**Product:** a metered three-phase power distribution unit that hangs upright at the back of a server rack.

**Who and why**
- Data-centre operators who fill racks with servers, have no rack units to spare, and must see each phase's load before it trips the building's breaker.

**Electrical**
- Feed: 400 V, 16 A, three-phase, by cord to a five-pin IEC 60309 socket 1.5 m away.
- At least 18 IEC 60320 C13 outlets and one C19 per phase, all at 230 V, shared evenly.
- Measure each phase. Show it locally and over Ethernet (RJ45), and warn of overload.
- A fault in the controller must not cut the outlets.
- Earth path 0.1 ohm at most; IEC 62368-1; IP20.

**Fit**
- Two rack keyholes 622.3 mm apart: round 26 mm, slot 13 mm, drop 20 mm, sheet 2 mm.
- Within 1350 mm long with the cord entry, 70 mm wide, and 60 mm out from the rack's sheet.
- At most 3.2 kg with cord. One person hangs or removes it without tools.
- Takes the rack's earth lead, an M5 ring.

**Use**
- Plugs hold against 10 N, release by 50 N, and may be pushed in with 50 N.
- Cord bears an 80 N pull; the display area an 80 N push. Keys need under 5 N.
- 0 to 40 °C, in still air, silent.

**Business**
- 5,000 a year. Factory cost up to €150.
- We are a mid-sized maker of electrical equipment. We have machining, sheet metal, coating and assembly in house, and suppliers for extrusions, castings, mouldings, stampings, springs, electronics, cable and standard hardware.

---

**What the rack and the plugs ask**

At 400 V and 16 A the unit passes √3 × 400 × 16 = 11 kVA. Each phase feeds its outlets between line and neutral, so each outlet gets 230 V and any line or neutral rail may carry 16 A.

The mechanical loads come from hands. A plug pulled with 50 N at the outlet furthest from the cord acts 251 mm beyond the nearer keyhole. By levers, 50 × 873 / 622 = 70 N pulls on that keyhole, well above the unit's own 27 N of weight.

**Three banks in one line**

I give each phase its own bank of seven C13 outlets and one C19: 21 and 3 in all. Alternating the phases along the strip would take all three lines past every outlet, five conductors where a bank needs three.

A bank is 230 mm long, the display panel 128 and the meter board 166. End to end that is 984 mm, and a body of 1175 leaves room for cord and wire ends. I would rather put the meter behind the outlets and shorten the unit, but the depth forbids it. The 60 mm limit, less 2 mm of button and 5.5 mm of standoff from the rack, leaves 52.5. The outlets' back ends 29.1 mm behind the front, board and transformers need 21.9, and the sheet 1.5. That is all of it, before any rib or insulation gap. Laying the pan against the rack would free only 5.5 mm, and the back's ribs alone take 11.

**A case that never pulls on the cord's cores**

An extruded tube would still need 24 outlet openings cut, and two end caps. Two folded trays need only the turret punch and the brake, with no dedicated tool, and their ends fold from the same sheet. That suits 5,000 a year and the cost limit.

I choose 5052 aluminium, 1.5 mm thick. The two trays have about 260,000 mm² of sheet and weigh 1.05 kg. In 1 mm steel they would weigh 2.0 kg and take the unit to 3.7 kg, over the limit. Both are powder coated, with earth points masked.

The cover is the front tray and carries the outlets, the boards and the M20 gland. The pan has an open slot, 29 mm wide, that slides over the gland, so closing the case moves no core of the cord. The cover sits 0.35 mm a side inside the pan, for two coats and the brake's scatter. Ten M3 screws hold the sides, and two more tie the cord end, where the pull arrives.

**Outlets without 72 wire ends**

Bought snap-in sockets need no mould, but 24 of them have 72 terminals to wire. I mould the outlets instead and run three copper rails behind each bank, each with one 6.3 × 0.8 push-on tab. The unit then has nine push-on joints. At 15,000 banks a year the moulds are worth having, and I expect this choice to serve the cost target most.

The seven C13s are one PC V0 moulding and the C19 another. A ribbed PC back, on six screws, holds the rails against them.

The line rail is 0.8 mm copper, 7.65 mm wide along the C13s and 6 mm at its neck by the C19. There 16 / (6 × 0.8) = 3.3 A/mm². The tab's detent hole raises it to 4.3 locally, inside the receptacle. Turned over, the same stamping is the neutral rail. Earth and power rails stay at least 3 mm apart, and moulded fins stand between them along the C13s.

**Holding a plug**

Each pin enters a pair of phosphor bronze leaves. In a C13 they are 0.75 × 7.5 mm, 0.62 apart when free, so a 2 mm pin moves each by 0.69. With the heel counted as part of a 19.5 mm beam, 3 × 110,000 × 0.264 × 0.69 / 19.5³ gives 8.1 N. Six leaves at a friction of 0.275 to 0.63 hold 13 to 31 N. A C19's leaves, 0.8 × 6 mm, press with 11.8 N and hold 19 to 45 N. Stress at the heel is about 215 and 300 MPa.

Each contact's foot is welded to its rail. On a pull, a lip on the contact rises about 0.1 mm and meets the underside of the cup. On a push, the back takes the load. Between its screws it spans 143 mm, and 50 N at a middle outlet bends it about 0.9 mm. Without its two 11 mm ribs it would fold onto the pan.

**Metering beside the power**

The cord's lines and neutral end in a feed-through terminal strip. Each line then threads a 20 A current transformer and runs by 2.5 mm² wire to its bank. The load current does not use the board's copper, and no electronics stand in its path, so a dead controller leaves the outlets live. A short on the board would still trip the building's breaker and cut them, so a 1 A time-lag fuse for 500 V stands in each line's tap, 14 mm from the strip. The boards can't draw more than the unit's 14 W of heat, which is 14 / (230 × 0.5) = 0.12 A on one line at a power factor of 0.5.

The meter board stands on blind standoffs over an insulating film. The control board sits in the display bezel with screen, lamps, keys and two RJ45 jacks. Moulded guards keep mains wires off the parts of both boards that can be touched, and the boards' link is tied along the opposite edge from the mains wires.

**Hanging**

Two PA6 pegs, 622.3 mm apart, have 24 mm heads that pass the 26 mm rounds and 12 mm necks that drop down the slots. Hooks folded from the pan would save the pegs and their screws, but they would cut holes in it beside live wiring. The peg's 18 mm shoulder holds the pan 5.5 mm off the rack, clear of lower screw heads on its sheet.

The rack's earth lead goes on an M5 stud in the pan's free end, under a thumb nut. A screw in the back would need a screwdriver each time the unit is taken away.

**Putting it together**

1. Press nuts, studs and standoffs into the trays.
2. Weld contacts to rails, tin them, lay them in the backs, and screw on the outlets.
3. Build the control board into the bezel.
4. Fit liner, meter board, banks and bezel to the cover, then gland and cord.
5. Wire, tie and inspect on the open cover.
6. Bond the pan with a slack earth wire, close the case and screw it.
7. Fit pegs, thumb nut and labels; test.

**Check against the brief**

- Outlets: met, 21 C13 and 3 C19 at 230 V, seven and one per phase.
- Feed and reach: met, 16 A a phase, with about 1.9 m of cord.
- Metering, display, Ethernet and warning: provided for; the boards' power supply and small components are still to be chosen, and function is to be tested.
- Outlets live after a controller fault: met by the layout for a dead controller; a short on the meter board's mains side is to be tested, since the tap's 1 A fuse must blow before the building's breaker trips.
- Size: met. Length 1215 mm with gland and earth stud, width 62, and 51.9 from rack to button tops.
- Mass: met, 2.76 kg with cord.
- Keyholes: met, pegs at 622.3 mm.
- Tool-free removal: met, undo the earth lead's thumb nut, lift 20 mm and draw forward. Whether a hand-tightened joint keeps the earth path within 0.1 ohm is to be tested.
- Rack earth lead: met, M5 stud with a thumb nut.
- Plug hold and release: 13 to 45 N worked out; to be tested, since friction decides it.
- Plug push, 50 N: to be tested; the back's 0.9 mm of bending is the point to watch.
- Cord pull and panel push, 80 N each: to be tested.
- Keys: met, 3.5 N switches.
- Earth path: some 3 m of 2.5 mm² wire gives 0.02 ohm; joints to be tested.
- Heat: an estimated 14 W over 0.25 m² at 8 W/m²K is a 7 K rise, with no fan or vent. To be tested at 40 °C.
- IEC 62368-1 and IP20: to be tested.
- Cost: not costed, so €150 isn't shown; parts, labour and the moulds' share must be added up before release. Punched trays, rails in place of wired sockets, and one stamping for line and neutral serve it.

I accept some weak spots. There is no breaker inside, so the meter only warns. Plugs have no cord lock. If the building loses its neutral, the meter's power supply may fail; this weak spot stays open, and the supply still to be chosen must withstand 400 V. Nothing can be repaired in the rack. The cover's bars between C13 openings are only 1.8 mm wide and rely on the moulding behind them.

design.py (build123d, millimetres) builds the pieces and their assembly, and ends with product, the parts list, where each made piece names the folder of its shop programs. Its other words: bodies: what moves as one, the first standing still; joins: how the copies of a body hold; joints: a tree, each at 0 in the pose drawn; flexible: thin and springy; stops: copies that meet at the end of a range; cables: drawn only; order: each copy with the way it comes from, and how far; show: about six seconds of the product at work; stands: false if it is held, hung or bolted down; mounted: what a wall, door or bench holds; beside: lies by the product; in_place: wound, tied or threaded where it sits; yearly: how many are made in a year; spec: the ratings, loads, sizes and flows of such a product; tools: tool points with their payload; unit: two parts of one bought reducer or screw. Part 1 of 2:

FILE: design.py
"""Metered three-phase vertical rack power distribution unit: 400 V, 16 A, 21 x C13 and 3 x C19."""
from build123d import *

# Pieces are placed from the front face: x from the cord end, y across, z out of the outlets.

# Housing
LENGTH, WIDTH, DEPTH = 1175, 62, 44.4
SHEET, BEND_R = 1.5, 1.5
CORNER = 2  # notch between side wall and end flange
RELIEF = BEND_R + SHEET + 0.5
INSET = SHEET + 0.35  # from the outside of the pan to the cover's flanges, with room for two coats and the brake's scatter
COVER_H, COVER_END_H = 18, DEPTH - SHEET - 0.8  # the cover's ends reach down into the pan's bends, which seat it
SIDE_X = [20 + i * (LENGTH - 40) / 4 for i in range(5)]  # side screws
SIDE_Z, END_Y, END_Z = -12, (-21.5, 21.5), -30  # two more tie the cord end to the pan
M3, M3_CLEAR, SINK_D, COLLAR_H = 3, 3.4, 5.6, 1.3
CLINCH_HOLE = 5.4
PEG_PITCH = 622.3  # rack keyholes 14 U apart
PEG_X = [(LENGTH - PEG_PITCH) / 2, (LENGTH + PEG_PITCH) / 2]
BRACKET_X = 92
RACK_STUD_D, RACK_STUD_L, THUMB_NUT_H = 5, 15, 11.5  # for the rack's earth lead, on the pan's free end where a hand can undo it
STUD_D, PAN_STUD, COVER_STUDS = 4, (26, -13), [(22, 15), (597, 17)]  # earth studs; the last is for the network jack's shell
WASHER_T, LUG_T, NUT_H = 0.5, 0.8, 3.2
GLAND_D, GLAND_HOLE, GLAND_AF, CORD_D = 20, 20.3, 24, 12  # M20 x 1.5
GLAND_SLOT = 29  # the pan slides over the gland, which sits in the cover
PEG_D, PEG_FACE, PEG_HEAD = 24, 16, 3.5
SHOULDER_D, SHOULDER_H, NECK_D, NECK_H, NECK_TAPER, PEG_SEAT = 18, 5.5, 12, 2.5, 0.15, 8.5  # the shoulder keeps the pan clear of screw heads on the rack
FILM, FILM_R = 0.1, 2
LABELS = {"rating": (70, 36), "warning": (50, 36), "front": (44, 46), "serial": (32, 10)}

# Outlets: IEC 60320 sheets F (C13) and J (C19); pins as (x, y) of line, neutral and earth
NOSE = {"C13": (15.8, 23), "C19": (20, 28)}
PINS = {"C13": [(2, 7), (2, -7), (-2, 0)], "C19": [(4, 6.5), (4, -6.5), (-4, 0)]}
BLADE = {"C13": (4, 2), "C19": (2, 6)}
NOSE_H = 23  # deep enough for a C19's plug; a C13's needs 18
NOSE_CUT, NOSE_R, MOAT = 4.7, {"C13": 2, "C19": 4}, 2.75
PITCH, MID_GAP = 27, 8
OUTLET_X = {"C13": [i * PITCH + MID_GAP * (i > 3) for i in range(7)], "C19": [7 * PITCH + MID_GAP + 2.5]}
BANK_X = [224, 658, 950]
DRAFT, WALL, WEB, PLATE, PROUD = 0.5, 1.5, 1.2, 2, 1  # mouldings
WINDOW = MOAT + WALL + 0.45  # from a boss to the edge of its window in the cover
FLANGE_W, FLANGE_Z, SCREW_Y = 50, -SHEET - PLATE, 20.5
BANK_START, C19_X = -14, OUTLET_X["C19"][0]
FLANGES = {"C13": (BANK_START, C19_X - 22.5), "C19": (C19_X - 22.2, C19_X + 16.5)}
BANK_SCREWS = {kind: [(x, y) for x in xs for y in (-SCREW_Y, SCREW_Y)]
               for kind, xs in (("C13", (PITCH / 2, OUTLET_X["C13"][-1] - PITCH / 2)), ("C19", (C19_X - 15.5,)))}
INSERT_D, INSERT_H = 4, 5
POST_D, PILOT_D, PILOT_H = 6.3, 2.4, 8.5  # for tapping screws of 2.9
WELL_Z = PROUD - NOSE_H
CUP_Z = WELL_Z - WALL
FIN_T, FIN_X, FIN_Y = WEB + 0.35, (BANK_START + WALL, C19_X - 16), PINS["C13"][0][1] / 2  # fins reach into the back, and part earth from line and neutral
FINS = {"C13": ((FIN_X[1] - FIN_X[0], FIN_T), [(sum(FIN_X) / 2, y) for y in (-FIN_Y, FIN_Y)]), "C19": ((FIN_T, 17), [(C19_X, 0)])}
STOP_Y = 5.5  # web over the lip of a C19's earth contact

# Contacts, rails and the back that holds them
LEAVES = {"C13": (0.75, 1.5, 7.5, 16.4, 5.5), "C19": (0.8, 1.6, 6, 14, 7)}  # thickness, bend radius, width, length and lean
LEAF_BASE, FLARE, FLARE_L = 0.8, 43, 0.8
TAILS = {"C13": (6.2, 2.6, 0.4), "C19": (4, 6, 0.2)}  # length, reach of the foot that is welded to the rail, and the straight end of the lip that the cup holds down
SLIT = 0.8  # between foot and leaf
TURNS = {"C13": (180, 0, 180), "C19": (90, -90, -90)}
RAIL_Z, RAIL_T, RAIL_R, RAIL_Y = CUP_Z - 3, 0.8, 0.8, (10.5, -10.5, 0)  # line, neutral, earth
TAB_L, TAB_W, DETENT_D, DETENT_X = 9.5, 6.3, 1.65, 4.5  # push-on tab 6.3 x 0.8 of IEC 61210
TAB_X, TAB_Y = BANK_START - TAB_L, (RAIL_Y[0] - TAB_W / 2, RAIL_Y[0] + TAB_W / 2)
RAIL_OUTLINES = {  # their heads at the C19 place them, and they grow along the C13s' blades
    "power": [(TAB_X, TAB_Y[1]), (TAB_X, TAB_Y[0]), (BANK_START, TAB_Y[0]), (BANK_START + 2, 6),
              *[(C19_X + x, y) for x, y in ((-17, 6), (-13, 10), (2.5, 10), (2.5, 3.5), (10.5, 3.5), (10.5, 16), (-15.5, 16), (-18, TAB_Y[1]))]],
    "earth": [(BANK_START + 2, 2.6), (BANK_START, TAB_W / 2), (TAB_X, TAB_W / 2), (TAB_X, -TAB_W / 2), (BANK_START, -TAB_W / 2), (BANK_START + 2, -2.6),
              *[(C19_X + x, y) for x, y in ((-10.5, -2.6), (-10.5, -7), (-2.5, -7), (-2.5, 3), (-10.5, 3), (-12, 2.6))]]}
BACK_L, BACK_T, POCKET_GAP, RIB_Y, RIB_H = FLANGES["C19"][1] - BANK_START, 2.6, 0.15, 11, 11
BACK_Z = RAIL_Z - BACK_T
TIE_X, TIE_Y, TIE_SLOT = (0, OUTLET_X["C13"][-1]), 18, (4.5, 2)

# Display module, about the middle of its panel
PANEL_X, PANEL_L, PANEL_W, PANEL_R, PANEL_GAP = 505, 106, 41, 3, 0.3
PANEL_SPAN, BEAM_Y, BEAM_Z = PANEL_L + 12, 24, -12
PANEL_SCREWS = [(x * PANEL_SPAN / 2, y * SCREW_Y) for x in (-1, 1) for y in (-1, 1)]
SCREEN_X, SCREEN, GLASS, GLASS_T = -14, (26, 27), (32, 33), 0.5
LCD, LCD_LIFT, LCD_HEADER_X, LCD_FEET = (36, 32), 10.5, -31, [(0, -13), (0, 13)]
LAMPS = [(-39, y) for y in (-7, 0, 7)]
KEYS, RESET = [(10, -8), (10, 8)], (-47, 0)
KEY_D, BRIM_Z, STEM_D, STROKE = 7, PROUD - PLATE - 0.6, 3.5, 0.3
JACKS, JACK, JACK_H = [(38, 9.5), (38, -9.5)], (16.6, 16.2), 16.5
JACK_PEGS = [(x + ahead, y + side) for (x, y), ahead in zip(JACKS, (3, 1.8)) for side in (-5.7, 5.7)]
BOARD_T, BOARD_R, BOARD_HOLE = 1.6, 2, 3.2
CONTROL, CONTROL_Z = (118, 48), -16
POSTS = [(x, y) for x in (-46, 20, 54.5) for y in (-14, 14)]
CONTROL_LINK, SHELL_PAD, SHELL_HOLE = (-7, -19.5), (50, 20.5), 2.2

# Meter board, about its own middle
METER_X, METER, STANDOFF_D, STANDOFF_H = 125, (166, 50), 4.2, 6
STRIP_X, STRIP, STRIP_FOOT, POLE_PITCH, POLE_H, CLAMP_X = -74, (18, 46, 15), 3.2, 12, 7, (-4.5, 4.5)
POLE_Y = [(i - 1.5) * POLE_PITCH for i in range(4)]  # L1, L2, L3, N
METER_HOLES = [(x, side * y) for x, y in ((STRIP_X, POLE_PITCH), (79, 20.5)) for side in (-1, 1)]
STANDOFFS = [(METER_X + x, y) for x, y in METER_HOLES]
COILS, COIL, COIL_BORE, COIL_AXIS = [(-22, -12), (-10.5, 0), (-22, 12)], (10, 18.5), 5, 11
FUSE_X, FUSE, FUSE_AXIS = -40, (20, 5.2), 3.6  # one in each line's tap, under the wire to its transformer
METER_LINK = (66.5, 21)
LINER, LINER_T, LINER_HOLE = (METER[0] + 3, 52), 0.5, STANDOFF_D + 0.6

# Guards keep mains wires off the circuit that can be touched: ends, height over the board, depth of skirt, screws and link plug
GUARDS = {"control": ((-62, 62), 4.4, 6, POSTS, (CONTROL_LINK[0], -CONTROL_LINK[1])), "meter": ((40, 84.5), 15.3, 0, METER_HOLES[2:], METER_LINK)}
GUARD_W, WELL_D, LINK_WINDOW = 53, 6.6, (15, 7)

# Behind the banks, four wires of 2.5 mm2 are tied to one edge and the boards' link to the other
CORE_D, LINK_D, BUNDLE_Y, BUNDLE_Z = 3.4, 4, 22, BACK_Z - 2.5
LANES = [(BUNDLE_Y + side * CORE_D / 2, BUNDLE_Z - layer * CORE_D) for side in (1, -1) for layer in (0.5, 1.5)]  # L2, L3, earth, neutral

PLUG_X, PLUG_Y, PLUG_D, PLUG_L = 60, 150, 60, 135
SHROUD, PIN_CIRCLE, PIN_D, EARTH_PIN_D = 37, 26.5, 5, 7  # IEC 60309, 16 A, 3P+N+PE, 6 h

UP, DOWN = (Align.CENTER, Align.CENTER, Align.MIN), (Align.CENTER, Align.CENTER, Align.MAX)


def drafted(outline, z0, z1, angle=DRAFT, radius=0):
    """A prism that has the outline at z0 and narrows toward z1, where its edges may be rounded."""
    solids = [Solid.extrude_taper(face, (0, 0, abs(z1 - z0)), angle) for face in outline.faces()]
    prism = Part([s.fillet(radius, s.edges().group_by(Axis.Z)[-1]) if radius else s for s in solids])
    return prism.moved(Pos(0, 0, z0)) if z1 > z0 else prism.mirror(Plane.XY).moved(Pos(0, 0, z0))


def oblong(length, width, radius):
    with BuildSketch(mode=Mode.PRIVATE) as s:
        RectangleRounded(length, width, radius)
    return s.sketch


def disc(diameter):
    with BuildSketch(mode=Mode.PRIVATE) as s:
        Circle(diameter / 2)
    return s.sketch


def channel(width, height):
    """Section of a folded channel that stands on its back."""
    with BuildSketch(mode=Mode.PRIVATE) as s:
        with Locations((0, height)):
            RectangleRounded(width, 2 * height, BEND_R + SHEET)
            RectangleRounded(width - 2 * SHEET, 2 * (height - SHEET), BEND_R, mode=Mode.SUBTRACT)
        split(bisect_by=Plane.XZ.offset(-height))
    return s.sketch


def nose(kind, grow=0):
    """Outline of an outlet's boss, with the earth toward -x."""
    with BuildSketch(mode=Mode.PRIVATE) as s:
        Rectangle(*NOSE[kind])
        if kind == "C13":
            chamfer(s.vertices().group_by(Axis.X)[0], NOSE_CUT)
        fillet(s.vertices(), NOSE_R[kind])
        if grow:
            offset(amount=grow)
    return s.sketch


def chambers(kind):
    """The contact chambers behind an outlet's face."""
    with BuildSketch(mode=Mode.PRIVATE) as s:
        add(nose(kind, -WALL))
        if kind == "C13":
            with GridLocations(0, PINS[kind][0][1], 1, 2):
                Rectangle(NOSE[kind][0], WEB, mode=Mode.SUBTRACT)
        else:
            Rectangle(WEB, NOSE[kind][1], mode=Mode.SUBTRACT)
            with Locations([(x * NOSE[kind][0] / 2, y) for x, y in ((1, 0), (-1, -STOP_Y), (-1, STOP_Y))]):
                Rectangle(NOSE[kind][0], WEB, mode=Mode.SUBTRACT)
    return s.sketch


def outlets(kind, starts=(0,)):
    return [(start + x, 0) for start in starts for x in OUTLET_X[kind]]


FRONT_SCREWS = [(b + x, y) for b in BANK_X for kind in NOSE for x, y in BANK_SCREWS[kind]] + [(PANEL_X + x, y) for x, y in PANEL_SCREWS]
WALL_SCREWS = [Location((x, side * WIDTH / 2, SIDE_Z), (-side * 90, 0, 0)) for side in (-1, 1) for x in SIDE_X]
WALL_SCREWS += [Location((0, y, END_Z), (0, -90, 0)) for y in END_Y]
REAR_NUTS = [(x, 0) for x in (*PEG_X, BRACKET_X)]


def tray(inset, side_h, end_h):
    """A sheet with its four edges folded up."""
    length, width = LENGTH - 2 * inset, WIDTH - 2 * inset
    with BuildPart(mode=Mode.PRIVATE) as sheet:
        with BuildSketch(Plane.YZ.offset(inset + RELIEF)):
            add(channel(width, side_h))
        extrude(amount=length - 2 * RELIEF)
        with BuildSketch(Plane.XZ), Locations((LENGTH / 2, 0)):
            add(channel(length, end_h))
        extrude(amount=width / 2 - RELIEF, both=True)
        with Locations((LENGTH / 2, 0, RELIEF)):  # above the reliefs the walls run on to the corners
            with GridLocations(0, width - SHEET, 1, 2):
                Box(length - 2 * CORNER, SHEET, side_h - RELIEF, align=UP)
            with GridLocations(length - SHEET, 0, 2, 1):
                Box(SHEET, width - 2 * CORNER, end_h - RELIEF, align=UP)
    return sheet.part


def make_pan():
    with BuildPart() as pan:
        add(tray(0, DEPTH, DEPTH))
        with BuildSketch():
            with Locations(REAR_NUTS):
                Circle(CLINCH_HOLE / 2)
            with Locations(PAN_STUD):
                Circle(STUD_D / 2)
        extrude(amount=SHEET, mode=Mode.SUBTRACT)
        with BuildSketch(Plane.YZ), Locations((0, DEPTH)):
            SlotCenterToCenter(DEPTH, GLAND_SLOT, rotation=90)
        extrude(amount=SHEET, mode=Mode.SUBTRACT)
        with Locations(Location((LENGTH, 0, DEPTH / 2), (0, 90, 0))):
            Hole(RACK_STUD_D / 2, SHEET)
        with Locations((0, 0, DEPTH)), Locations(WALL_SCREWS):
            CounterSinkHole(M3_CLEAR / 2, SINK_D / 2, SHEET, 90)
    return pan.part


def make_cover():
    with BuildPart() as cover:
        add(tray(INSET, COVER_H, COVER_END_H), rotation=(180, 0, 0))
        with Locations(Location((INSET, 0, -DEPTH / 2), (0, -90, 0))):
            Hole(GLAND_HOLE / 2, SHEET)
        with Locations(WALL_SCREWS), Locations((0, 0, -INSET)):  # tapped collars
            Cylinder((M3 + SHEET) / 2, SHEET + COLLAR_H, align=DOWN)
            Hole(M3 / 2, SHEET + COLLAR_H)
        with BuildSketch():
            for kind in NOSE:
                with Locations(outlets(kind, BANK_X)):
                    add(nose(kind, WINDOW))
            with Locations((PANEL_X, 0)):
                RectangleRounded(PANEL_L + 2 * PANEL_GAP, PANEL_W + 2 * PANEL_GAP, PANEL_R)
            with Locations(STANDOFFS):
                Circle(STANDOFF_D / 2)
            with Locations(COVER_STUDS):
                Circle(STUD_D / 2)
        extrude(amount=-SHEET, mode=Mode.SUBTRACT)
        with Locations(FRONT_SCREWS):
            CounterSinkHole(M3_CLEAR / 2, SINK_D / 2, SHEET, 90)
    return cover.part


def outlet(kind):
    """One outlet: a cup whose rim passes the cover, and a hollow boss in it."""
    with BuildPart(mode=Mode.PRIVATE) as cup:
        outside = nose(kind, MOAT + WALL + 0.15)
        add(drafted(outside, FLANGE_Z, CUP_Z))
        add(drafted(outside, FLANGE_Z, PROUD, 1))
        add(drafted(nose(kind, MOAT + 0.15), PROUD, WELL_Z, radius=0.5), mode=Mode.SUBTRACT)  # moat for the plug's shroud
        add(drafted(nose(kind), WELL_Z, PROUD, radius=0.5))
        add(drafted(chambers(kind), CUP_Z, PROUD - PLATE), mode=Mode.SUBTRACT)
        with Locations(PINS[kind]):  # funnelled pin slots
            add(drafted(oblong(BLADE[kind][0] + 0.8, BLADE[kind][1] + 0.8, 0.5), PROUD, PROUD - PLATE, 6), mode=Mode.SUBTRACT)
    return cup.part


def flange(start, end, screws):
    """The plate that lies behind the cover, with bosses for heat-set inserts"""
    with BuildPart(mode=Mode.PRIVATE) as plate:
        with Locations(((start + end) / 2, 0)):
            add(drafted(oblong(end - start, FLANGE_W, 3), FLANGE_Z, -SHEET, 1))
        with Locations(screws):
            add(drafted(disc(2 * INSERT_D), FLANGE_Z, -SHEET - INSERT_H - 1 - WALL))
            add(drafted(disc(INSERT_D + 0.04), -SHEET, -SHEET - INSERT_H - 1, 0.6), mode=Mode.SUBTRACT)
    return plate.part


def make_outlets(kind):
    """The gang of seven C13, or the single C19 that ends a bank."""
    with BuildPart() as body:
        add(flange(*FLANGES[kind], BANK_SCREWS[kind]))
        with Locations(BANK_SCREWS[kind]):  # posts for the back, cored from both ends
            add(drafted(disc(POST_D + 0.4), -SHEET - INSERT_H - 1, RAIL_Z))
            add(drafted(disc(M3), -SHEET - INSERT_H - 1, RAIL_Z + PILOT_H + WALL), mode=Mode.SUBTRACT)
            add(drafted(disc(PILOT_D), RAIL_Z, RAIL_Z + PILOT_H), mode=Mode.SUBTRACT)
        with Locations(FINS[kind][1]):
            add(drafted(oblong(*FINS[kind][0], 0.5), FLANGE_Z, RAIL_Z - RAIL_T + 0.1))
        with BuildSketch(), Locations(outlets(kind)):
            add(nose(kind, MOAT + WALL / 2))
        extrude(amount=CUP_Z, mode=Mode.SUBTRACT)
        if kind == "C19":  # its ears reach round the last C13
            with Locations(outlets("C13")[-1]):
                add(drafted(nose("C13", WINDOW), -SHEET, FLANGE_Z, 1), mode=Mode.SUBTRACT)
        with Locations(outlets(kind)):
            add(outlet(kind))
    return body.part


def rail_outline(kind, grow=0):
    with BuildSketch(mode=Mode.PRIVATE) as s:
        Polygon(*RAIL_OUTLINES[kind], align=None)
        fillet(s.vertices(), RAIL_R)
        if grow:
            offset(amount=grow)
    return s.sketch


def back_plate():
    return drafted(oblong(BACK_L, FLANGE_W, 3), RAIL_Z, BACK_Z, 1).moved(Pos(BANK_START + BACK_L / 2, 0))


def make_outlet_back():
    with BuildPart() as back:
        add(back_plate())
        with Locations((BANK_START + BACK_L / 2, 0)), GridLocations(0, 2 * RIB_Y, 1, 2):  # ribs carry a plug's push to the screws
            add(drafted(oblong(BACK_L - 2, WALL, 0.5), BACK_Z, BACK_Z - RIB_H))
        with BuildSketch(Plane.XY.offset(RAIL_Z)):  # pockets for rails and fins
            add(rail_outline("power", POCKET_GAP))
            mirror(about=Plane.XZ)
            add(rail_outline("earth", POCKET_GAP))
            for size, places in FINS.values():
                with Locations(places):
                    RectangleRounded(*size, 0.5)
        extrude(amount=-RAIL_T, mode=Mode.SUBTRACT)
        with BuildSketch(Plane.XY.offset(RAIL_Z)):
            with Locations(BANK_SCREWS["C13"] + BANK_SCREWS["C19"]):
                Circle(M3_CLEAR / 2)
            with Locations([(x, side * TIE_Y) for x in TIE_X for side in (-1, 1)]):
                RectangleRounded(*TIE_SLOT, 0.5)
        extrude(amount=-BACK_T, mode=Mode.SUBTRACT)
    return back.part


def make_rail(kind):  # turned over, the line rail is the neutral one
    with BuildPart() as rail:
        with BuildSketch():
            add(rail_outline(kind))
            with Locations((TAB_X + DETENT_X, RAIL_Y[0] if kind == "power" else 0)):
                Circle(DETENT_D / 2, mode=Mode.SUBTRACT)
        extrude(amount=RAIL_T / 2, both=True)
    return rail.part


def make_contact(kind):
    (thickness, radius, width, length, lean), (tail, foot, lip) = LEAVES[kind], TAILS[kind]
    with BuildPart() as contact:
        with BuildSketch(Plane.YZ):
            with BuildLine():
                base = Line((0, thickness / 2), (LEAF_BASE / 2, thickness / 2))
                heel = JernArc(base @ 1, base % 1, radius + thickness / 2, 90 + lean)
                leaf = PolarLine(heel @ 1, length, 90 + lean)
                throat = JernArc(leaf @ 1, leaf % 1, radius + thickness / 2, -FLARE)
                PolarLine(throat @ 1, FLARE_L, 90 + lean - FLARE)
            trace(line_width=thickness)
        extrude(amount=width / 2, both=True)
        mirror(about=Plane.XZ)
        with BuildSketch(Plane.YZ.offset(width / 2)):  # one heel runs on as the lip
            with BuildLine():
                Line((-LEAF_BASE / 2, thickness / 2), base @ 1)
                add(heel)
                PolarLine(heel @ 1, lip, 90 + lean)
            trace(line_width=thickness)
        extrude(amount=tail)
        with Locations((width / 2 + tail, 0)):
            Box(tail - SLIT, foot, thickness, align=(Align.MAX, Align.MAX, Align.MIN))
    return contact.part


def make_bezel():
    inside = PROUD - PLATE
    with BuildPart() as bezel:
        add(flange(-PANEL_SPAN / 2 - 5, PANEL_SPAN / 2 + 5, PANEL_SCREWS))
        with GridLocations(0, 2 * BEAM_Y, 1, 2):  # beams carry a push from screw to screw
            add(drafted(oblong(PANEL_SPAN, WALL, 0.5), FLANGE_Z, BEAM_Z))
        add(drafted(oblong(PANEL_L, PANEL_W, PANEL_R), -SHEET, PROUD, 1, 0.6))
        add(drafted(oblong(PANEL_L - 2 * PLATE, PANEL_W - 2 * PLATE, 1), FLANGE_Z, inside, 1, 0.5), mode=Mode.SUBTRACT)
        for posts, root in ((POSTS[:4], inside), (POSTS[4:], FLANGE_Z)):  # the last two stand on the flange, beyond the jacks
            with Locations(posts):
                add(drafted(disc(POST_D), root, CONTROL_Z, 0.7))
                add(drafted(disc(PILOT_D), CONTROL_Z, root - 0.5, 0.6), mode=Mode.SUBTRACT)
        with Locations((SCREEN_X, 0)):
            add(drafted(oblong(GLASS[0] + 0.5, GLASS[1] + 0.5, 2), PROUD, PROUD - GLASS_T, 1), mode=Mode.SUBTRACT)
        openings = [([(SCREEN_X, 0)], oblong(*SCREEN, 1)), (JACKS, oblong(JACK[0] + 0.8, JACK[1] + 0.8, 0.5)),
                    (KEYS, disc(KEY_D + 0.8)), ([RESET], disc(STEM_D + 0.8)), (LAMPS, disc(3.6))]
        for places, outline in openings:
            with Locations(places):
                add(drafted(outline, PROUD, inside, 1), mode=Mode.SUBTRACT)
    return bezel.part


def make_button():
    with BuildPart() as button:
        add(drafted(disc(KEY_D), BRIM_Z, PLATE, 1, 0.8))
        add(drafted(disc(KEY_D + 2), BRIM_Z, BRIM_Z - WALL, 1))  # the brim keeps it behind the panel
        with BuildSketch():  # six crush ribs grip the stem
            Circle(STEM_D / 2 + 0.2)
            with PolarLocations((STEM_D - 0.1) / 2 + 0.5, 6):
                Circle(0.5, mode=Mode.SUBTRACT)
        extrude(amount=BRIM_Z - WALL, mode=Mode.SUBTRACT)
    return button.part

def make_guard(kind):
    (start, end), height, skirt, screws, link = GUARDS[kind]
    with BuildPart() as guard:
        with Locations(((start + end) / 2, 0)):
            add(drafted(oblong(end - start, GUARD_W, 3), height - skirt, height + WEB, 1, 0.6))
            if skirt:
                add(drafted(oblong(end - start - 2 * WEB, GUARD_W - 2 * WEB, 3 - WEB), height - skirt, height, 1, 0.3), mode=Mode.SUBTRACT)
        with Locations(screws):  # wells stand on the board and sink the screws' heads
            add(drafted(disc(WELL_D + 2 * WEB), height, 0))
            add(drafted(disc(WELL_D), height + WEB, WEB), mode=Mode.SUBTRACT)
            Hole(M3_CLEAR / 2)
        with Locations(link):
            add(drafted(oblong(*LINK_WINDOW, 1), height + WEB, height, 1), mode=Mode.SUBTRACT)
    return guard.part

def make_peg():
    under = SHOULDER_H + NECK_H
    with BuildPart() as peg:
        with BuildSketch(Plane.XZ) as section:
            Polygon((2.3, 0), (SHOULDER_D / 2 - 0.1, 0), (SHOULDER_D / 2, SHOULDER_H - NECK_TAPER), (NECK_D / 2, SHOULDER_H), (NECK_D / 2, under), (PEG_D / 2, under + NECK_TAPER),
                    (PEG_D / 2 - 0.05, under + 1.5), (PEG_FACE / 2, under + PEG_HEAD), (4.35, under + PEG_HEAD), (4.3, PEG_SEAT), (2.2, PEG_SEAT), align=None)
            fillet([section.vertices().sort_by_distance((NECK_D / 2, z))[0] for z in (SHOULDER_H, under)], 0.4)
            with Locations((NECK_D / 2, 0)):  # the shoulder is cored
                Trapezoid(2, SHOULDER_H - PLATE, 88, align=(Align.CENTER, Align.MIN), mode=Mode.SUBTRACT)
        revolve()
    return peg.part


def flat(size, thickness, radius, holes=(), hole_d=0):
    with BuildPart() as sheet:
        with BuildSketch():
            RectangleRounded(*size, radius)
            if holes:
                with Locations(holes):
                    Circle(hole_d / 2, mode=Mode.SUBTRACT)
        extrude(amount=thickness)
    return sheet.part


def make_label(kind):
    return flat(LABELS[kind], FILM, FILM_R)


def make_window():
    return flat(GLASS, GLASS_T, FILM_R)


def make_liner():
    return flat(LINER, LINER_T, FILM_R, METER_HOLES, LINER_HOLE)


def make_meter_board():
    return flat(METER, BOARD_T, BOARD_R, METER_HOLES, BOARD_HOLE)


def make_control_board():
    with BuildPart() as board:
        add(flat(CONTROL, BOARD_T, BOARD_R, POSTS + JACK_PEGS, BOARD_HOLE))
        with Locations(SHELL_PAD):
            Hole(SHELL_HOLE / 2)
    return board.part


# Bought parts, by their outsides

def turned(*steps, bore=0):
    """A round part from (diameter, z from, z to) steps."""
    with BuildPart() as part:
        for d, z0, z1 in steps:
            with Locations((0, 0, z0)):
                Cylinder(d / 2, z1 - z0, align=UP)
        if bore:
            Hole(bore / 2)
    return part.part


def make_screw(d, length, head_d, head_h=0):
    """Cross-recessed: a pan head, or countersunk if it has no height."""
    with BuildPart() as screw:
        if head_h:
            Cylinder(head_d / 2, head_h, align=UP)
            fillet(screw.edges().group_by(Axis.Z)[-1], head_h / 2)
        else:
            Cone(d / 2, head_d / 2, (head_d - d) / 2, align=DOWN)
        Cylinder(d / 2, length, align=DOWN)
        with Locations((0, 0, head_h)):
            for turn in (0, 90):
                Box(0.9 * d, 0.2 * d, 0.35 * d, rotation=(0, 0, turn), align=DOWN, mode=Mode.SUBTRACT)
    return screw.part


def make_nut(d, across, height):
    with BuildPart() as nut:
        with BuildSketch():
            RegularPolygon(across / 2, 6, major_radius=False)
            Circle(d / 2, mode=Mode.SUBTRACT)
        extrude(amount=height)
    return nut.part


def make_toothed_washer(d):
    with BuildPart() as washer:
        add(turned((2 * d, 0, WASHER_T), bore=d + 0.3))
        with PolarLocations(d, 10):
            Box(0.4 * d, 0.15 * d, 2, mode=Mode.SUBTRACT)
    return washer.part


def make_lug(barrel):
    with BuildPart() as lug:
        with BuildSketch():
            Circle(4)
            Rectangle(8, 4, align=(Align.MIN, Align.CENTER))
            Circle(2.15, mode=Mode.SUBTRACT)
        extrude(amount=LUG_T)
        with Locations(barrel):
            Cylinder(2.2, 7, align=DOWN)
    return lug.part


def make_receptacle():
    with BuildPart() as receptacle:
        with Locations((0, 0, -0.6)):
            Box(13, 9.2, 4.8, align=(Align.MAX, Align.CENTER, Align.CENTER))
        with Locations(CRIMP):
            Cylinder(3, 9, align=DOWN)
        Box(TAB_L, TAB_W, RAIL_T, align=(Align.MAX, Align.CENTER, Align.CENTER), mode=Mode.SUBTRACT)
    return receptacle.part


def make_tie(bundle):
    """Through the back's slot, round its edge and a bundle of that depth."""
    width, height = FLANGE_W / 2 - TIE_Y - 0.2, RAIL_Z - BUNDLE_Z + bundle
    with BuildPart() as tie:
        with BuildSketch(Plane.YZ), Locations((TIE_Y + 0.5 + width / 2, RAIL_Z - height / 2)):
            RectangleRounded(width + 2, height + 2, 1.2)
            RectangleRounded(width, height, 0.2, mode=Mode.SUBTRACT)
        extrude(amount=1.8, both=True)
        with Locations((0, TIE_Y, RAIL_Z - height - 1)):
            Box(6, 4.5, 4.5, align=(Align.CENTER, Align.MAX, Align.MIN))
    return tie.part


def make_standoff():
    with BuildPart() as standoff:
        Cylinder(STANDOFF_D / 2, STANDOFF_H, align=UP)
        with Locations((0, 0, STANDOFF_H)):
            Hole(M3 / 2, STANDOFF_H - SHEET)
    return standoff.part


def make_gland():
    with BuildPart() as gland:
        with Locations((0, 0, -INSET)):
            add(make_nut(GLAND_D, GLAND_AF, INSET + 3))
        add(turned((GLAND_D, -INSET - 10, 20), bore=CORD_D + 1))
        with Locations((0, 0, 20)):
            Hole(8, 8)
    return gland.part


def make_gland_nut():
    with BuildPart() as cap:
        with BuildSketch(Plane.XZ):
            with BuildLine():
                Polyline((7.5, 26), (CORD_D / 2 + 0.5, 26), (CORD_D / 2 + 0.5, 20), (GLAND_D / 2, 20), (GLAND_D / 2, 5.5), (12, 5.5), (13.9, 7), (13.9, 17), (12, 19))
                RadiusArc((12, 19), (7.5, 26), -8)
            make_face()
        revolve()
        with BuildSketch():
            RegularPolygon(GLAND_AF / 2 + 0.1, 6, major_radius=False)
        extrude(amount=26, mode=Mode.INTERSECT)
    return cap.part


def make_plug():
    with BuildPart() as plug:
        with BuildSketch(Plane.XZ):
            Polygon((0, SHROUD), (24.5, SHROUD), (24.5, 0), (28, 0), (28, SHROUD), (PLUG_D / 2, SHROUD), (PLUG_D / 2, 48), (26, 54), (22, 108),
                    (16, 114), (16, 130), (11, PLUG_L), (0, PLUG_L), align=None)
        revolve()
        with Locations((27, 0, 0)):  # key
            Box(5, 6, SHROUD, align=UP)
    return plug.part


def make_plug_pin(d, setback):
    with BuildPart() as pin:
        add(turned((d, setback, SHROUD)))
        fillet(pin.edges().group_by(Axis.Z)[0], d / 4)
    return pin.part


def make_coil():
    with BuildPart() as coil:
        with BuildSketch(Plane.YZ):
            Rectangle(COIL[1], COIL_AXIS, align=(Align.CENTER, Align.MIN))
            with Locations((0, COIL_AXIS)):
                Circle(COIL[1] / 2)
                Circle(COIL_BORE / 2, mode=Mode.SUBTRACT)
        extrude(amount=COIL[0] / 2, both=True)
    return coil.part


def make_fuse():
    with BuildPart() as fuse:
        with Locations((0, 0, FUSE_AXIS)):
            Cylinder(FUSE[1] / 2, FUSE[0], rotation=(0, 90, 0))
        with GridLocations(FUSE[0], 0, 2, 1):  # leads
            Box(2, 0.8, FUSE_AXIS, align=UP)
    return fuse.part


def make_strip():
    with BuildPart() as strip:
        Box(*STRIP, align=UP)
        with Locations([(0, y, POLE_H) for y in POLE_Y]):
            Cylinder(2, STRIP[0], rotation=(0, 90, 0), mode=Mode.SUBTRACT)
        with Locations((0, 0, STRIP[2])):
            with GridLocations(0, 2 * POLE_PITCH, 1, 2):
                CounterBoreHole(M3_CLEAR / 2, 3.2, STRIP[2] - STRIP_FOOT)
            with Locations([(x, y) for x in CLAMP_X for y in POLE_Y]):  # wells of the clamping screws
                Hole(2.2, 4)
    return strip.part


def make_lcd():
    with BuildPart() as lcd:
        with Locations((SCREEN_X - 1, 0, LCD_LIFT)):
            Box(*LCD, 4, align=UP)
        with Locations((LCD_HEADER_X, 0)):
            Box(2.5, 20.3, LCD_LIFT, align=UP)
        with Locations(LCD_FEET):
            Cylinder(2, LCD_LIFT, align=UP)
    return lcd.part


def make_jack():
    """RJ45 to IEC 60603-7: opening 11.9 x 6.8, latch slots 6.3 and 4.06, catch 2.4 behind the face."""
    with BuildPart() as jack:
        Box(*JACK, JACK_H, align=UP)
        for width, reach, top in ((11.9, 6.8, 0), (6.3, 8.5, 0), (4.06, 10.8, 0), (6.3, 10.8, 2.4)):
            with Locations((5.4, 0, JACK_H - top)):
                Box(reach, width, (8.5 if width > 7 else 10.8) - top, align=(Align.MAX, Align.CENTER, Align.MAX), mode=Mode.SUBTRACT)
    return jack.part


def make_lamp():
    with BuildPart() as lamp:
        add(turned((4, 0, 13), (3, 13, 17.3)))
        fillet(lamp.edges().group_by(Axis.Z)[-1], 1.4)
    return lamp.part


def make_switch():
    with BuildPart() as switch:
        Box(6, 6, 3.6, align=UP)
        with Locations((0, 0, 3.6)):
            Hole(STEM_D / 2 + 0.05, 2 + STROKE)
    return switch.part


FRONT = Location((0, DEPTH, WIDTH / 2), (-90, 0, 0))
FLIP = Rot(180, 0, 0)
REAR = FRONT * Pos(0, 0, -DEPTH) * FLIP  # on the rear face, z outward
FLOOR = FRONT * Pos(0, 0, SHEET - DEPTH)  # inside the pan
END = FRONT * Pos(0, 0, -DEPTH / 2) * Rot(0, -90, 0) * Rot(0, 0, 90)  # on the cord end, z outward
FREE_END = FRONT * Pos(LENGTH, 0, -DEPTH / 2) * Rot(0, 90, 0)  # on the other end, z outward
BANKS = [FRONT * Pos(x, 0, 0) for x in BANK_X]
PANEL = FRONT * Pos(PANEL_X, 0, 0)
ON_CONTROL = PANEL * Pos(0, 0, CONTROL_Z)
BEHIND_CONTROL = ON_CONTROL * Pos(0, 0, -BOARD_T) * FLIP
ON_METER = FRONT * Pos(METER_X, 0, -STANDOFF_H - BOARD_T) * FLIP
ON_STRIP = ON_METER * Pos(STRIP_X, 0)
ON_PLUG = Location((PLUG_X, PLUG_Y, PLUG_D / 2), (0, 90, 0))
CONTACTS = {kind: [bank * Pos(x, 0) * Pos(*pin, RAIL_Z) * Rot(0, 0, turn) for bank in BANKS for pin, turn in zip(PINS[kind], TURNS[kind]) for x in OUTLET_X[kind]] for kind in NOSE}
ON_RAILS = [bank * Pos(0, 0, RAIL_Z - RAIL_T / 2) for bank in BANKS]
TABS = [[rails * Pos(BANK_START - 0.3, y) for y in RAIL_Y] for rails in ON_RAILS]
CRIMP, STRAIGHT, BENT = Location((-22, 0, -1.2), (0, -90, 0)), Location((14, 0, 2.2), (0, 90, 0)), Location((8, 0, 7))  # mouths of the terminals' barrels

# Each stud has a toothed washer on the bare sheet, and another under each nut. On the cover's first, the cord's earth has a nut of its own,
# under the wires to bank 1, to banks 2 and 3, and to the pan
PAN_EARTH, MAIN_EARTH, SHELL_EARTH = STUDS = [FLOOR * Pos(*PAN_STUD)] + [FRONT * Pos(*p, -SHEET) * FLIP for p in COVER_STUDS]
LUGS = [stud * Pos(0, 0, WASHER_T) * Rot(0, 0, turn) for stud, turn in ((PAN_EARTH, 0), (SHELL_EARTH, 180))]
BENT_LUGS = [MAIN_EARTH * Pos(0, 0, WASHER_T + k * LUG_T + (k > 0) * (WASHER_T + NUT_H)) * Rot(0, 0, -20 - 50 * k) for k in range(4)]
LOCKED = [lug * Pos(0, 0, LUG_T) for lug in (*LUGS, BENT_LUGS[0], BENT_LUGS[-1])]

if __name__ == "__main__":
    gang, single, back = make_outlets("C13"), make_outlets("C19"), make_outlet_back()
    c13_contact, c19_contact, power_rail, earth_rail = make_contact("C13"), make_contact("C19"), make_rail("power"), make_rail("earth")
    peg, button, coil, fuse, standoff, jack, lamp, switch = make_peg(), make_button(), make_coil(), make_fuse(), make_standoff(), make_jack(), make_lamp(), make_switch()
    lug, bent_lug, receptacle, mains_tie, link_tie = make_lug(STRAIGHT), make_lug(BENT), make_receptacle(), make_tie(2 * CORE_D), make_tie(LINK_D)
    case_screw, peg_screw, post_screw = make_screw(M3, 5, SINK_D), make_screw(4, 12, 8, 3.1), make_screw(2.9, 9.5, 5.5, 2.4)
    meter_screw, strip_screw = make_screw(M3, 6, 5.6, 2.4), make_screw(M3, 8, 5.6, 2.4)
    insert, stud, stem = turned((INSERT_D, -INSERT_H, 0), bore=M3), turned((STUD_D, 0, 15)), turned((STEM_D, 1.6, -CONTROL_Z))
    clinch, nut, washer, plug_pin = turned((CLINCH_HOLE, -0.9, 0), (7.9, 0, 2), bore=4), make_nut(4, 7, NUT_H), make_toothed_washer(4), make_plug_pin(PIN_D, 3)
    assembly = Compound(children=[
        FRONT * Pos(0, 0, -DEPTH) * make_pan(),  # Pan-1
        FRONT * make_cover(),  # Cover-1
        *[FRONT * place * case_screw for place in WALL_SCREWS + [Pos(*p) for p in FRONT_SCREWS]],  # Case screw
        *[FRONT * Pos(*p, -SHEET) * insert for p in FRONT_SCREWS],  # Insert
        *[bank * gang for bank in BANKS],  # C13 gang
        *[bank * single for bank in BANKS],  # C19 outlet
        *[bank * back for bank in BANKS],  # Outlet back
        *[bank * Pos(*p, BACK_Z) * FLIP * post_screw for bank in BANKS for kind in NOSE for p in BANK_SCREWS[kind]],  # Post screw
        *[place * Rot(turn, 0, 0) * power_rail for place in ON_RAILS for turn in (0, 180)],  # Power rail
        *[place * earth_rail for place in ON_RAILS],  # Earth rail
        *[place * c13_contact for place in CONTACTS["C13"]],  # C13 contact
        *[place * c19_contact for place in CONTACTS["C19"]],  # C19 contact
        *[place * receptacle for tabs in TABS for place in tabs],  # Receptacle
        *[bank * Pos(x, 0) * mains_tie for bank in BANKS[:2] for x in TIE_X],  # Mains tie
        *[BANKS[0] * Pos(x, 0) * Rot(0, 0, 180) * link_tie for x in TIE_X],  # Link tie
        PANEL * make_bezel(),  # Bezel-1
        PANEL * Pos(SCREEN_X, 0, PROUD - GLASS_T) * make_window(),  # Window-1
        *[PANEL * Pos(*p) * button for p in KEYS],  # Button
        ON_CONTROL * Pos(0, 0, -BOARD_T) * make_control_board(),  # Control board-1
        BEHIND_CONTROL * make_guard("control"),  # Control guard-1
        *[BEHIND_CONTROL * Pos(*p, WEB) * post_screw for p in POSTS],  # Post screw
        ON_CONTROL * make_lcd(),  # Display-1
        ON_CONTROL * Pos(*JACKS[0]) * jack,  # Network jack-1
        ON_CONTROL * Pos(*JACKS[1]) * jack,  # Serial jack-1
        ON_CONTROL * Pos(*LAMPS[0]) * lamp,  # Status lamp-1
        ON_CONTROL * Pos(*LAMPS[1]) * lamp,  # Warning lamp-1
        ON_CONTROL * Pos(*LAMPS[2]) * lamp,  # Overload lamp-1
        *[ON_CONTROL * Pos(*p) * switch for p in KEYS + [RESET]],  # Switch
        *[ON_CONTROL * Pos(*p) * stem for p in KEYS + [RESET]],  # Switch stem
        *[FRONT * Pos(*p) * FLIP * standoff for p in STANDOFFS],  # Standoff
        FRONT * Pos(METER_X, 0, -SHEET) * FLIP * make_liner(),  # Liner-1
        ON_METER * Pos(0, 0, -BOARD_T) * make_meter_board(),  # Meter board-1
        ON_METER * make_guard("meter"),  # Meter guard-1
        *[ON_METER * Pos(*p, WEB) * meter_screw for p in METER_HOLES[2:]],  # Meter screw
        ON_STRIP * make_strip(),  # Terminal strip-1
        *[ON_METER * Pos(*p, STRIP_FOOT) * strip_screw for p in METER_HOLES[:2]],  # Strip screw
        *[ON_METER * Pos(*p) * coil for p in COILS],  # Current transformer
        *[ON_METER * Pos(FUSE_X, y) * fuse for y in POLE_Y[:3]],  # Fuse
        *[place * Pos(0, 0, -SHEET) * stud for place in STUDS],  # Earth stud
        *[place * washer for place in STUDS + LOCKED],  # Stud washer
        *[place * lug for place in LUGS],  # Earth lug
        *[place * bent_lug for place in BENT_LUGS],  # Bent earth lug
        *[place * Pos(0, 0, WASHER_T) * nut for place in LOCKED],  # Earth nut
        *[FLOOR * Pos(x, 0) * clinch for x in (*PEG_X, BRACKET_X)],  # Clinch nut
        FREE_END * Pos(0, 0, -SHEET) * turned((RACK_STUD_D, 0, RACK_STUD_L)),  # Rack earth stud-1
        FREE_END * make_toothed_washer(RACK_STUD_D),  # Earth washer-1
        FREE_END * Pos(0, 0, WASHER_T) * turned((10, 0, 7.5), (20, 7.5, THUMB_NUT_H), bore=RACK_STUD_D),  # Thumb nut-1
        *[REAR * Pos(x, 0) * peg for x in PEG_X],  # Peg
        *[REAR * Pos(x, 0, PEG_SEAT) * peg_screw for x in PEG_X],  # Peg screw
        END * make_gland(),  # Gland-1
        END * turned((16, 12, 20), bore=CORD_D),  # Gland seal-1
        END * make_gland_nut(),  # Gland nut-1
        END * Pos(0, 0, -INSET - SHEET - 6) * make_nut(GLAND_D, 26, 6),  # Gland locknut-1
        ON_PLUG * make_plug(),  # Plug-1
        *[ON_PLUG * Rot(0, 0, 72 * k) * Pos(PIN_CIRCLE / 2, 0) * plug_pin for k in (1, 2, 3, 4)],  # Plug pin
        ON_PLUG * Pos(PIN_CIRCLE / 2, 0) * make_plug_pin(EARTH_PIN_D, 1),  # Plug earth pin-1
        REAR * Pos(38, 0) * make_label("rating"),  # Rating label-1
        REAR * Pos(320, 0) * make_label("warning"),  # Warning label-1
        FRONT * Pos(100, 0) * make_label("front"),  # Front label-1
        FRONT * Location((24, -WIDTH / 2, -22), (90, 0, 0)) * make_label("serial"),  # Serial label-1
    ])


def wire(d, finish, *points):
    """A cable through (frame, place, direction) points."""
    return {"d": d, "finish": finish, "through": [["unit", list((f * Pos(*p)).position), list((f * Pos(*way)).position - f.position)] for f, p, way in points]}

def harness():
    on, back, out, into = (1, 0, 0), (-1, 0, 0), (0, 0, 1), (0, 0, -1)
    world, high, jacket = Location(), WIDTH / 2, 15
    cables = [wire(CORD_D, "black rubber", (END, (0, 0, -jacket), out), (END, (0, 0, 140), out), (world, (-200, 85, high), (0, 1, 0)), (world, (-140, 145, high), on),
                   (world, (10, 215, high), (1, 1, 0)), (world, (150, 240, CORD_D / 2), on), (world, (750, 240, CORD_D / 2), on),
                   (world, (795, 195, CORD_D / 2), (0, -1, 0)), (world, (750, PLUG_Y, CORD_D / 2), back), (world, (340, PLUG_Y, CORD_D / 2), back),
                   (world, (PLUG_X + PLUG_L - 2, PLUG_Y, PLUG_D / 2), back))]
    colours = brown, black, grey, blue, green = [f"{colour} plastic" for colour in ("brown", "black", "grey", "blue", "green")]

    def run(*places):
        return [(FRONT, place, on) for place in places]

    def tied(lane, *banks):
        return [(BANKS[k], (x, *lane), on) for k in banks for x in (BANK_START, *TIE_X, C19_X)]

    def crimp(bank, pole):
        return TABS[bank][pole] * CRIMP, (0, 0, -3), into

    # The cord's cores; earth is the longest
    cores = [(END * Rot(0, 0, -72 * k), (0, CORE_D, -jacket)) for k in range(1, 6)]
    cables += [wire(CORE_D, colour, (*core, into), (ON_STRIP, (2 - STRIP[0] / 2, y, POLE_H), on)) for core, y, colour in zip(cores, POLE_Y, colours)]
    cord_earth, *earths, bond = [(lug * BENT, (0, 0, -2), out) for lug in BENT_LUGS]
    cables.append(wire(CORE_D, green, cord_earth, (FRONT, (34, 6, -34), (-0.3, -1, 0)), (*cores[4], out)))
    # Each line threads its transformer and feeds one bank
    *lines, neutral = [(ON_STRIP, (STRIP[0] / 2 - 2, y, POLE_H), on) for y in POLE_Y]
    runs = [run((124, 12, -26)), run((140, -2, -32), (190, *LANES[0])) + tied(LANES[0], 0) + run((580, *LANES[0])), run((135, -12, -35), (190, *LANES[1])) + tied(LANES[1], 0, 1)]
    for bank, (line, (x, y), colour) in enumerate(zip(lines, COILS, colours)):
        threaded = [(ON_METER, place, on) for place in ((-44, y, 15.5), (-28, y, COIL_AXIS), (x + 4, y, COIL_AXIS))]
        cables.append(wire(CORE_D, colour, line, *threaded, *runs[bank], crimp(bank, 0)))
    # Neutral and earth each have a wire to bank 1 and one to bank 2, whose crimp takes the loop to bank 3
    feeds = [(1, blue, LANES[3], [neutral, *run((88, -24, -22), (130, -22, -26))], [neutral, *run((90, -18, -32), (150, -16, -37))]),
             (2, green, LANES[2], [earths[0], *run((40, 22, -27), (90, 7, -31), (145, 5, -27))], [earths[1], *run((38, 23, -33), (130, 20, -28), (185, 19, -28.5))])]
    for pole, colour, lane, first, second in feeds:
        y, z = RAIL_Y[pole], lane[1]
        loop = [(*crimp(1, pole)[:2], out), (FRONT, (612, y + 8, z + 1), (0, 1, -0.4)), (FRONT, (626, y + 18, z - 1), (1, 0.3, 0))]
        cables += [wire(CORE_D, colour, *first, crimp(0, pole)), wire(CORE_D, colour, *second, *tied(lane, 0), *run((560, *lane)), crimp(1, pole)),
                   wire(CORE_D, colour, *loop, *tied(lane, 1), crimp(2, pole))]
    # The bond's loop lets the pan lie beside the cover
    cables.append(wire(CORE_D, green, bond, *run((34, 17, -39), (70, 16, -39)), (FRONT, (84, 2, -39), (0, -1, 0)), (FRONT, (70, -13, -40), back), (LUGS[0] * STRAIGHT, (0, 0, -2), into)))
    cables.append(wire(3, green, (ON_CONTROL, (*SHELL_PAD, -1), out), (PANEL, (56, 20.5, -11), on), (PANEL, (63, 20, -11), on), (LUGS[1] * STRAIGHT, (0, 0, -2), into)))
    link = (-BUNDLE_Y, BUNDLE_Z - LINK_D / 2)  # six cores in a jacket of 300 V
    cables.append(wire(LINK_D, grey, (ON_METER, (*METER_LINK, 6), out), *tied(link, 0), *run((480, -21, -39)), (ON_CONTROL, (*CONTROL_LINK, -BOARD_T - 6), out)))
    return cables


def copies(name, count, first=1):
    return [f"{name}-{first + i}" for i in range(count)]


def put(names, way, travel=40):
    return {"put": names, "from": way, "travel": travel}


def made(folder, material, finish):
    return {"folder": folder, "material": material, "finish": finish}


def thread(male, d, pitch, z0, z1):
    return {"male": male, "d": d, "pitch": pitch, "from": [0, 0, z0], "to": [0, 0, z1]}


AHEAD, BEHIND, CORDWARD = [0, 1, 0], [0, -1, 0], [-1, 0, 0]
RAILS = [rail for k in range(3) for rail in (*copies("Power rail", 2, 2 * k + 1), f"Earth rail-{k + 1}")]
ON_RAIL = {rail: [*copies("C13 contact", 7, 7 * i + 1), f"C19 contact-{i + 1}"] for i, rail in enumerate(RAILS)}
OUTLET_PIECES = {"C13": "C13 gang", "C19": "C19 outlet"}

INSERT_SEATS = [f"{OUTLET_PIECES[kind]}-{k}" for k in (1, 2, 3) for kind in NOSE for _ in BANK_SCREWS[kind]] + 4 * ["Bezel-1"]
PLUG = ["Plug-1", *copies("Plug pin", 4), "Plug earth pin-1"]
SOLDERED = ["Display-1", "Network jack-1", "Serial jack-1", "Status lamp-1", "Warning lamp-1", "Overload lamp-1"]
METER_SOLDERED = [*copies("Current transformer", 3), *copies("Fuse", 3), "Terminal strip-1"]
PAN_CLINCHED, COVER_CLINCHED = copies("Clinch nut", 3), copies("Standoff", 4) + copies("Earth stud", 2, 2)
MAIN_STACK = ["Stud washer-2", "Bent earth lug-1", "Stud washer-6", "Earth nut-3", *copies("Bent earth lug", 3, 2), "Stud washer-7", "Earth nut-4"]
PAN_STACK, SHELL_STACK = ([f"Stud washer-{2 * k - 1}", f"Earth lug-{k}", f"Stud washer-{k + 3}", f"Earth nut-{k}"] for k in (1, 2))
TIES = dict(zip(copies("Mains tie", 4) + copies("Link tie", 2), (1, 1, 2, 2, 1, 1)))
STUCK = {"Rating label-1": "Pan-1", "Warning label-1": "Pan-1", "Serial label-1": "Pan-1", "Front label-1": "Cover-1", "Liner-1": "Cover-1", "Window-1": "Bezel-1"}
SWITCH = "tactile switch 6 x 6 x 16, 3.5 N, 50 mA, with its own return dome"
MAINS_PLUG = "plug IEC 60309 16 A 400 V 3P+N+PE 6h"
GLAND = "cable gland M20 x 1.5 for cords of 6 to 13, polyamide V0"
PAINT, BLACK, LABEL = "#272b2c paint", "#161718 plastic", "#c6cacc plastic"

product = {
    "name": "Metered three-phase vertical rack power distribution unit",
    "yearly": 5000,
    "pieces": {
        "Pan": made("pan", "aluminium 5052-H32", PAINT),
        "Cover": made("cover", "aluminium 5052-H32", PAINT),
        "C13 gang": made("c13_gang", "PC V0", BLACK),
        "C19 outlet": made("c19_outlet", "PC V0", BLACK),
        "Outlet back": made("outlet_back", "PC V0", BLACK),
        "Power rail": made("power_rail", "copper", "tin"),
        "Earth rail": made("earth_rail", "copper", "tin"),
        **{f"{kind} contact": {**made(f"{kind.lower()}_contact", "phosphor bronze", "tin"), "flexible": True} for kind in NOSE},
        "Bezel": made("bezel", "PC-ABS V0", "#2f3836 plastic"),
        "Button": made("button", "PC-ABS V0", "light grey plastic"),
        "Window": made("window", "PC", "clear"),
        "Peg": made("peg", "PA6", "#1f2122 plastic"),
        "Liner": made("liner", "PC V0", "white plastic"),
        **{f"{kind.title()} guard": made(f"{kind}_guard", "PC V0", BLACK) for kind in GUARDS},
        "Meter board": made("meter_board", "FR4", "green"),
        "Control board": made("control_board", "FR4", "green"),
        **{f"{kind.title()} label": made(f"{kind}_label", "PET", LABEL) for kind in LABELS},
        "Case screw": {"bought": "undercut flat-head screw M3x5, head 5.6 x 1.3, cross recess, nylon locking patch", "material": "steel", "finish": "blackened steel", "threads": [thread(True, 3, 0.5, -1.3, -5)]},
        "Insert": {"bought": "INSERT M3x5"},
        "Post screw": {"bought": "TAPPING 2.9x9.5"},
        "Meter screw": {"bought": "ISO7045 M3x6"},  # with a nylon locking patch
        "Strip screw": {"bought": "ISO7045 M3x8"},  # with a nylon locking patch
        "Peg screw": {"bought": "ISO7045 M4x12", "finish": "zinc steel"},  # with a nylon locking patch
        "Rack earth stud": {"bought": "self-clinching stud M5x15, flush head", "material": "steel", "finish": "zinc steel", "threads": [thread(True, RACK_STUD_D, 0.8, SHEET, RACK_STUD_L)]},
        "Thumb nut": {"bought": "knurled thumb nut M5, high", "material": "brass C360", "finish": "nickel", "threads": [thread(False, RACK_STUD_D, 0.8, 0, THUMB_NUT_H)]},
        "Earth washer": {"bought": "toothed lock washer DIN 6797 A M5", "material": "steel", "finish": "zinc steel"},
        "Stud washer": {"bought": "toothed lock washer DIN 6797 A M4", "material": "steel", "finish": "zinc steel"},
        "Earth stud": {"bought": "STUD M4x15"},
        "Earth nut": {"bought": "ISO4032 M4"},
        "Earth lug": {"bought": "crimp ring terminal M4, 1.5 to 2.5 mm2", "material": "copper", "finish": "tin"},
        "Bent earth lug": {"bought": "crimp ring terminal M4, bent 90 degrees, 1.5 to 2.5 mm2", "material": "copper", "finish": "tin"},
        "Receptacle": {"bought": "crimp terminal with a locking spring clip for tabs 6.3 x 0.8, fully insulated, 2.5 to 6 mm2, 24 A", "finish": "yellow plastic", "grams": 1.6},
        **{f"{kind} tie": {"bought": "cable tie 100 x 3.6", "material": "PA6 V0", "finish": "white plastic", "flexible": True} for kind in ("Mains", "Link")},
        "Clinch nut": {"bought": "CLINCH M4", "finish": "blackened steel"},
        "Standoff": {"bought": "blind self-clinching standoff M3x6", "material": "steel", "finish": "blackened steel", "threads": [thread(False, 3, 0.5, STANDOFF_H, SHEET)]},
        "Gland": {"bought": GLAND, "material": "PA6 V0", "finish": BLACK, "threads": [thread(True, GLAND_D, 1.5, -INSET, -INSET - 10), thread(True, GLAND_D, 1.5, 3, 20)]},
        "Gland nut": {"bought": GLAND, "material": "PA6 V0", "finish": BLACK, "threads": [thread(False, GLAND_D, 1.5, 5.5, 20)]},
        "Gland seal": {"bought": GLAND, "material": "rubber NBR", "finish": "black rubber"},
        "Gland locknut": {"bought": "gland locknut M20 x 1.5", "material": "PA6 V0", "finish": BLACK, "threads": [thread(False, GLAND_D, 1.5, 0, 6)]},
        "Plug": {"bought": MAINS_PLUG, "material": "PA6 V0", "finish": "red plastic", "grams": 110},
        **{name: {"bought": MAINS_PLUG, "material": "brass C360", "finish": "nickel"} for name in ("Plug pin", "Plug earth pin")},
        "Terminal strip": {"bought": "feed-through screw terminal strip with solder pins, 4 poles, 6 mm2, 450 V 41 A", "material": "PA6 V0", "finish": "white plastic", "grams": 18},
        "Current transformer": {"bought": "current transformer 20 A, 2000:1, board mount", "material": "PBT-GF30 V0", "finish": BLACK, "grams": 8},
        "Fuse": {"bought": "ceramic fuse 5 x 20 with leads, 1 A time-lag, 500 V", "finish": "white plastic", "grams": 1.5},
        "Display": {"bought": "LCD module 1.44 inch 128 x 128 with LED backlight, 3.3 V 0.1 W, on header and spacers", "finish": "#a9b8ae plastic", "grams": 9},
        "Network jack": {"bought": "RJ45 jack, vertical, with 10/100 magnetics", "finish": "nickel", "grams": 5},
        "Serial jack": {"bought": "RJ45 jack 8P8C, vertical", "finish": BLACK, "grams": 3},
        **{f"{name} lamp": {"bought": f"LED 3 mm {colour} 2 V 5 mA on a spacer", "finish": f"{colour} plastic", "grams": 0.4}
           for name, colour in (("Status", "green"), ("Warning", "yellow"), ("Overload", "red"))},
        "Switch": {"bought": SWITCH, "finish": BLACK, "grams": 0.3},
        "Switch stem": {"bought": SWITCH, "material": "PA6", "finish": BLACK, "grams": 0.2},
    },
    "bodies": {"unit": ["Pan-1"], "scroll key": ["Switch stem-1", "Button-1"], "select key": ["Switch stem-2", "Button-2"], "reset key": ["Switch stem-3"]},
    "joins": [
        *[[c, rail, "weld"] for rail in RAILS for c in ON_RAIL[rail]],  # a resistance weld on each foot
        *[[c, rail, "clamp"] for c, rail in zip(copies("Receptacle", 9), RAILS)],
        *[[tie, f"Outlet back-{k}", "tie"] for tie, k in TIES.items()],
        *[[c, seat, "press"] for c, seat in zip(copies("Insert", len(FRONT_SCREWS)), INSERT_SEATS)],  # knurled, and set by heat
        # Nuts, studs and standoffs are clinched: the sheet flows into a groove under a sunk head, which is not drawn
        *[[c, "Pan-1", "press"] for c in PAN_CLINCHED + ["Earth stud-1", "Rack earth stud-1"]],
        *[[c, "Cover-1", "press"] for c in COVER_CLINCHED],
        *[[c, "Control board-1", "solder"] for c in SOLDERED + copies("Switch", 3)],
        *[[c, "Meter board-1", "solder"] for c in METER_SOLDERED],
        *[[f"Button-{k}", f"Switch stem-{k}", "press"] for k in (1, 2)],
        *[[c, base, "glue"] for c, base in STUCK.items()],  # self-adhesive
    ],
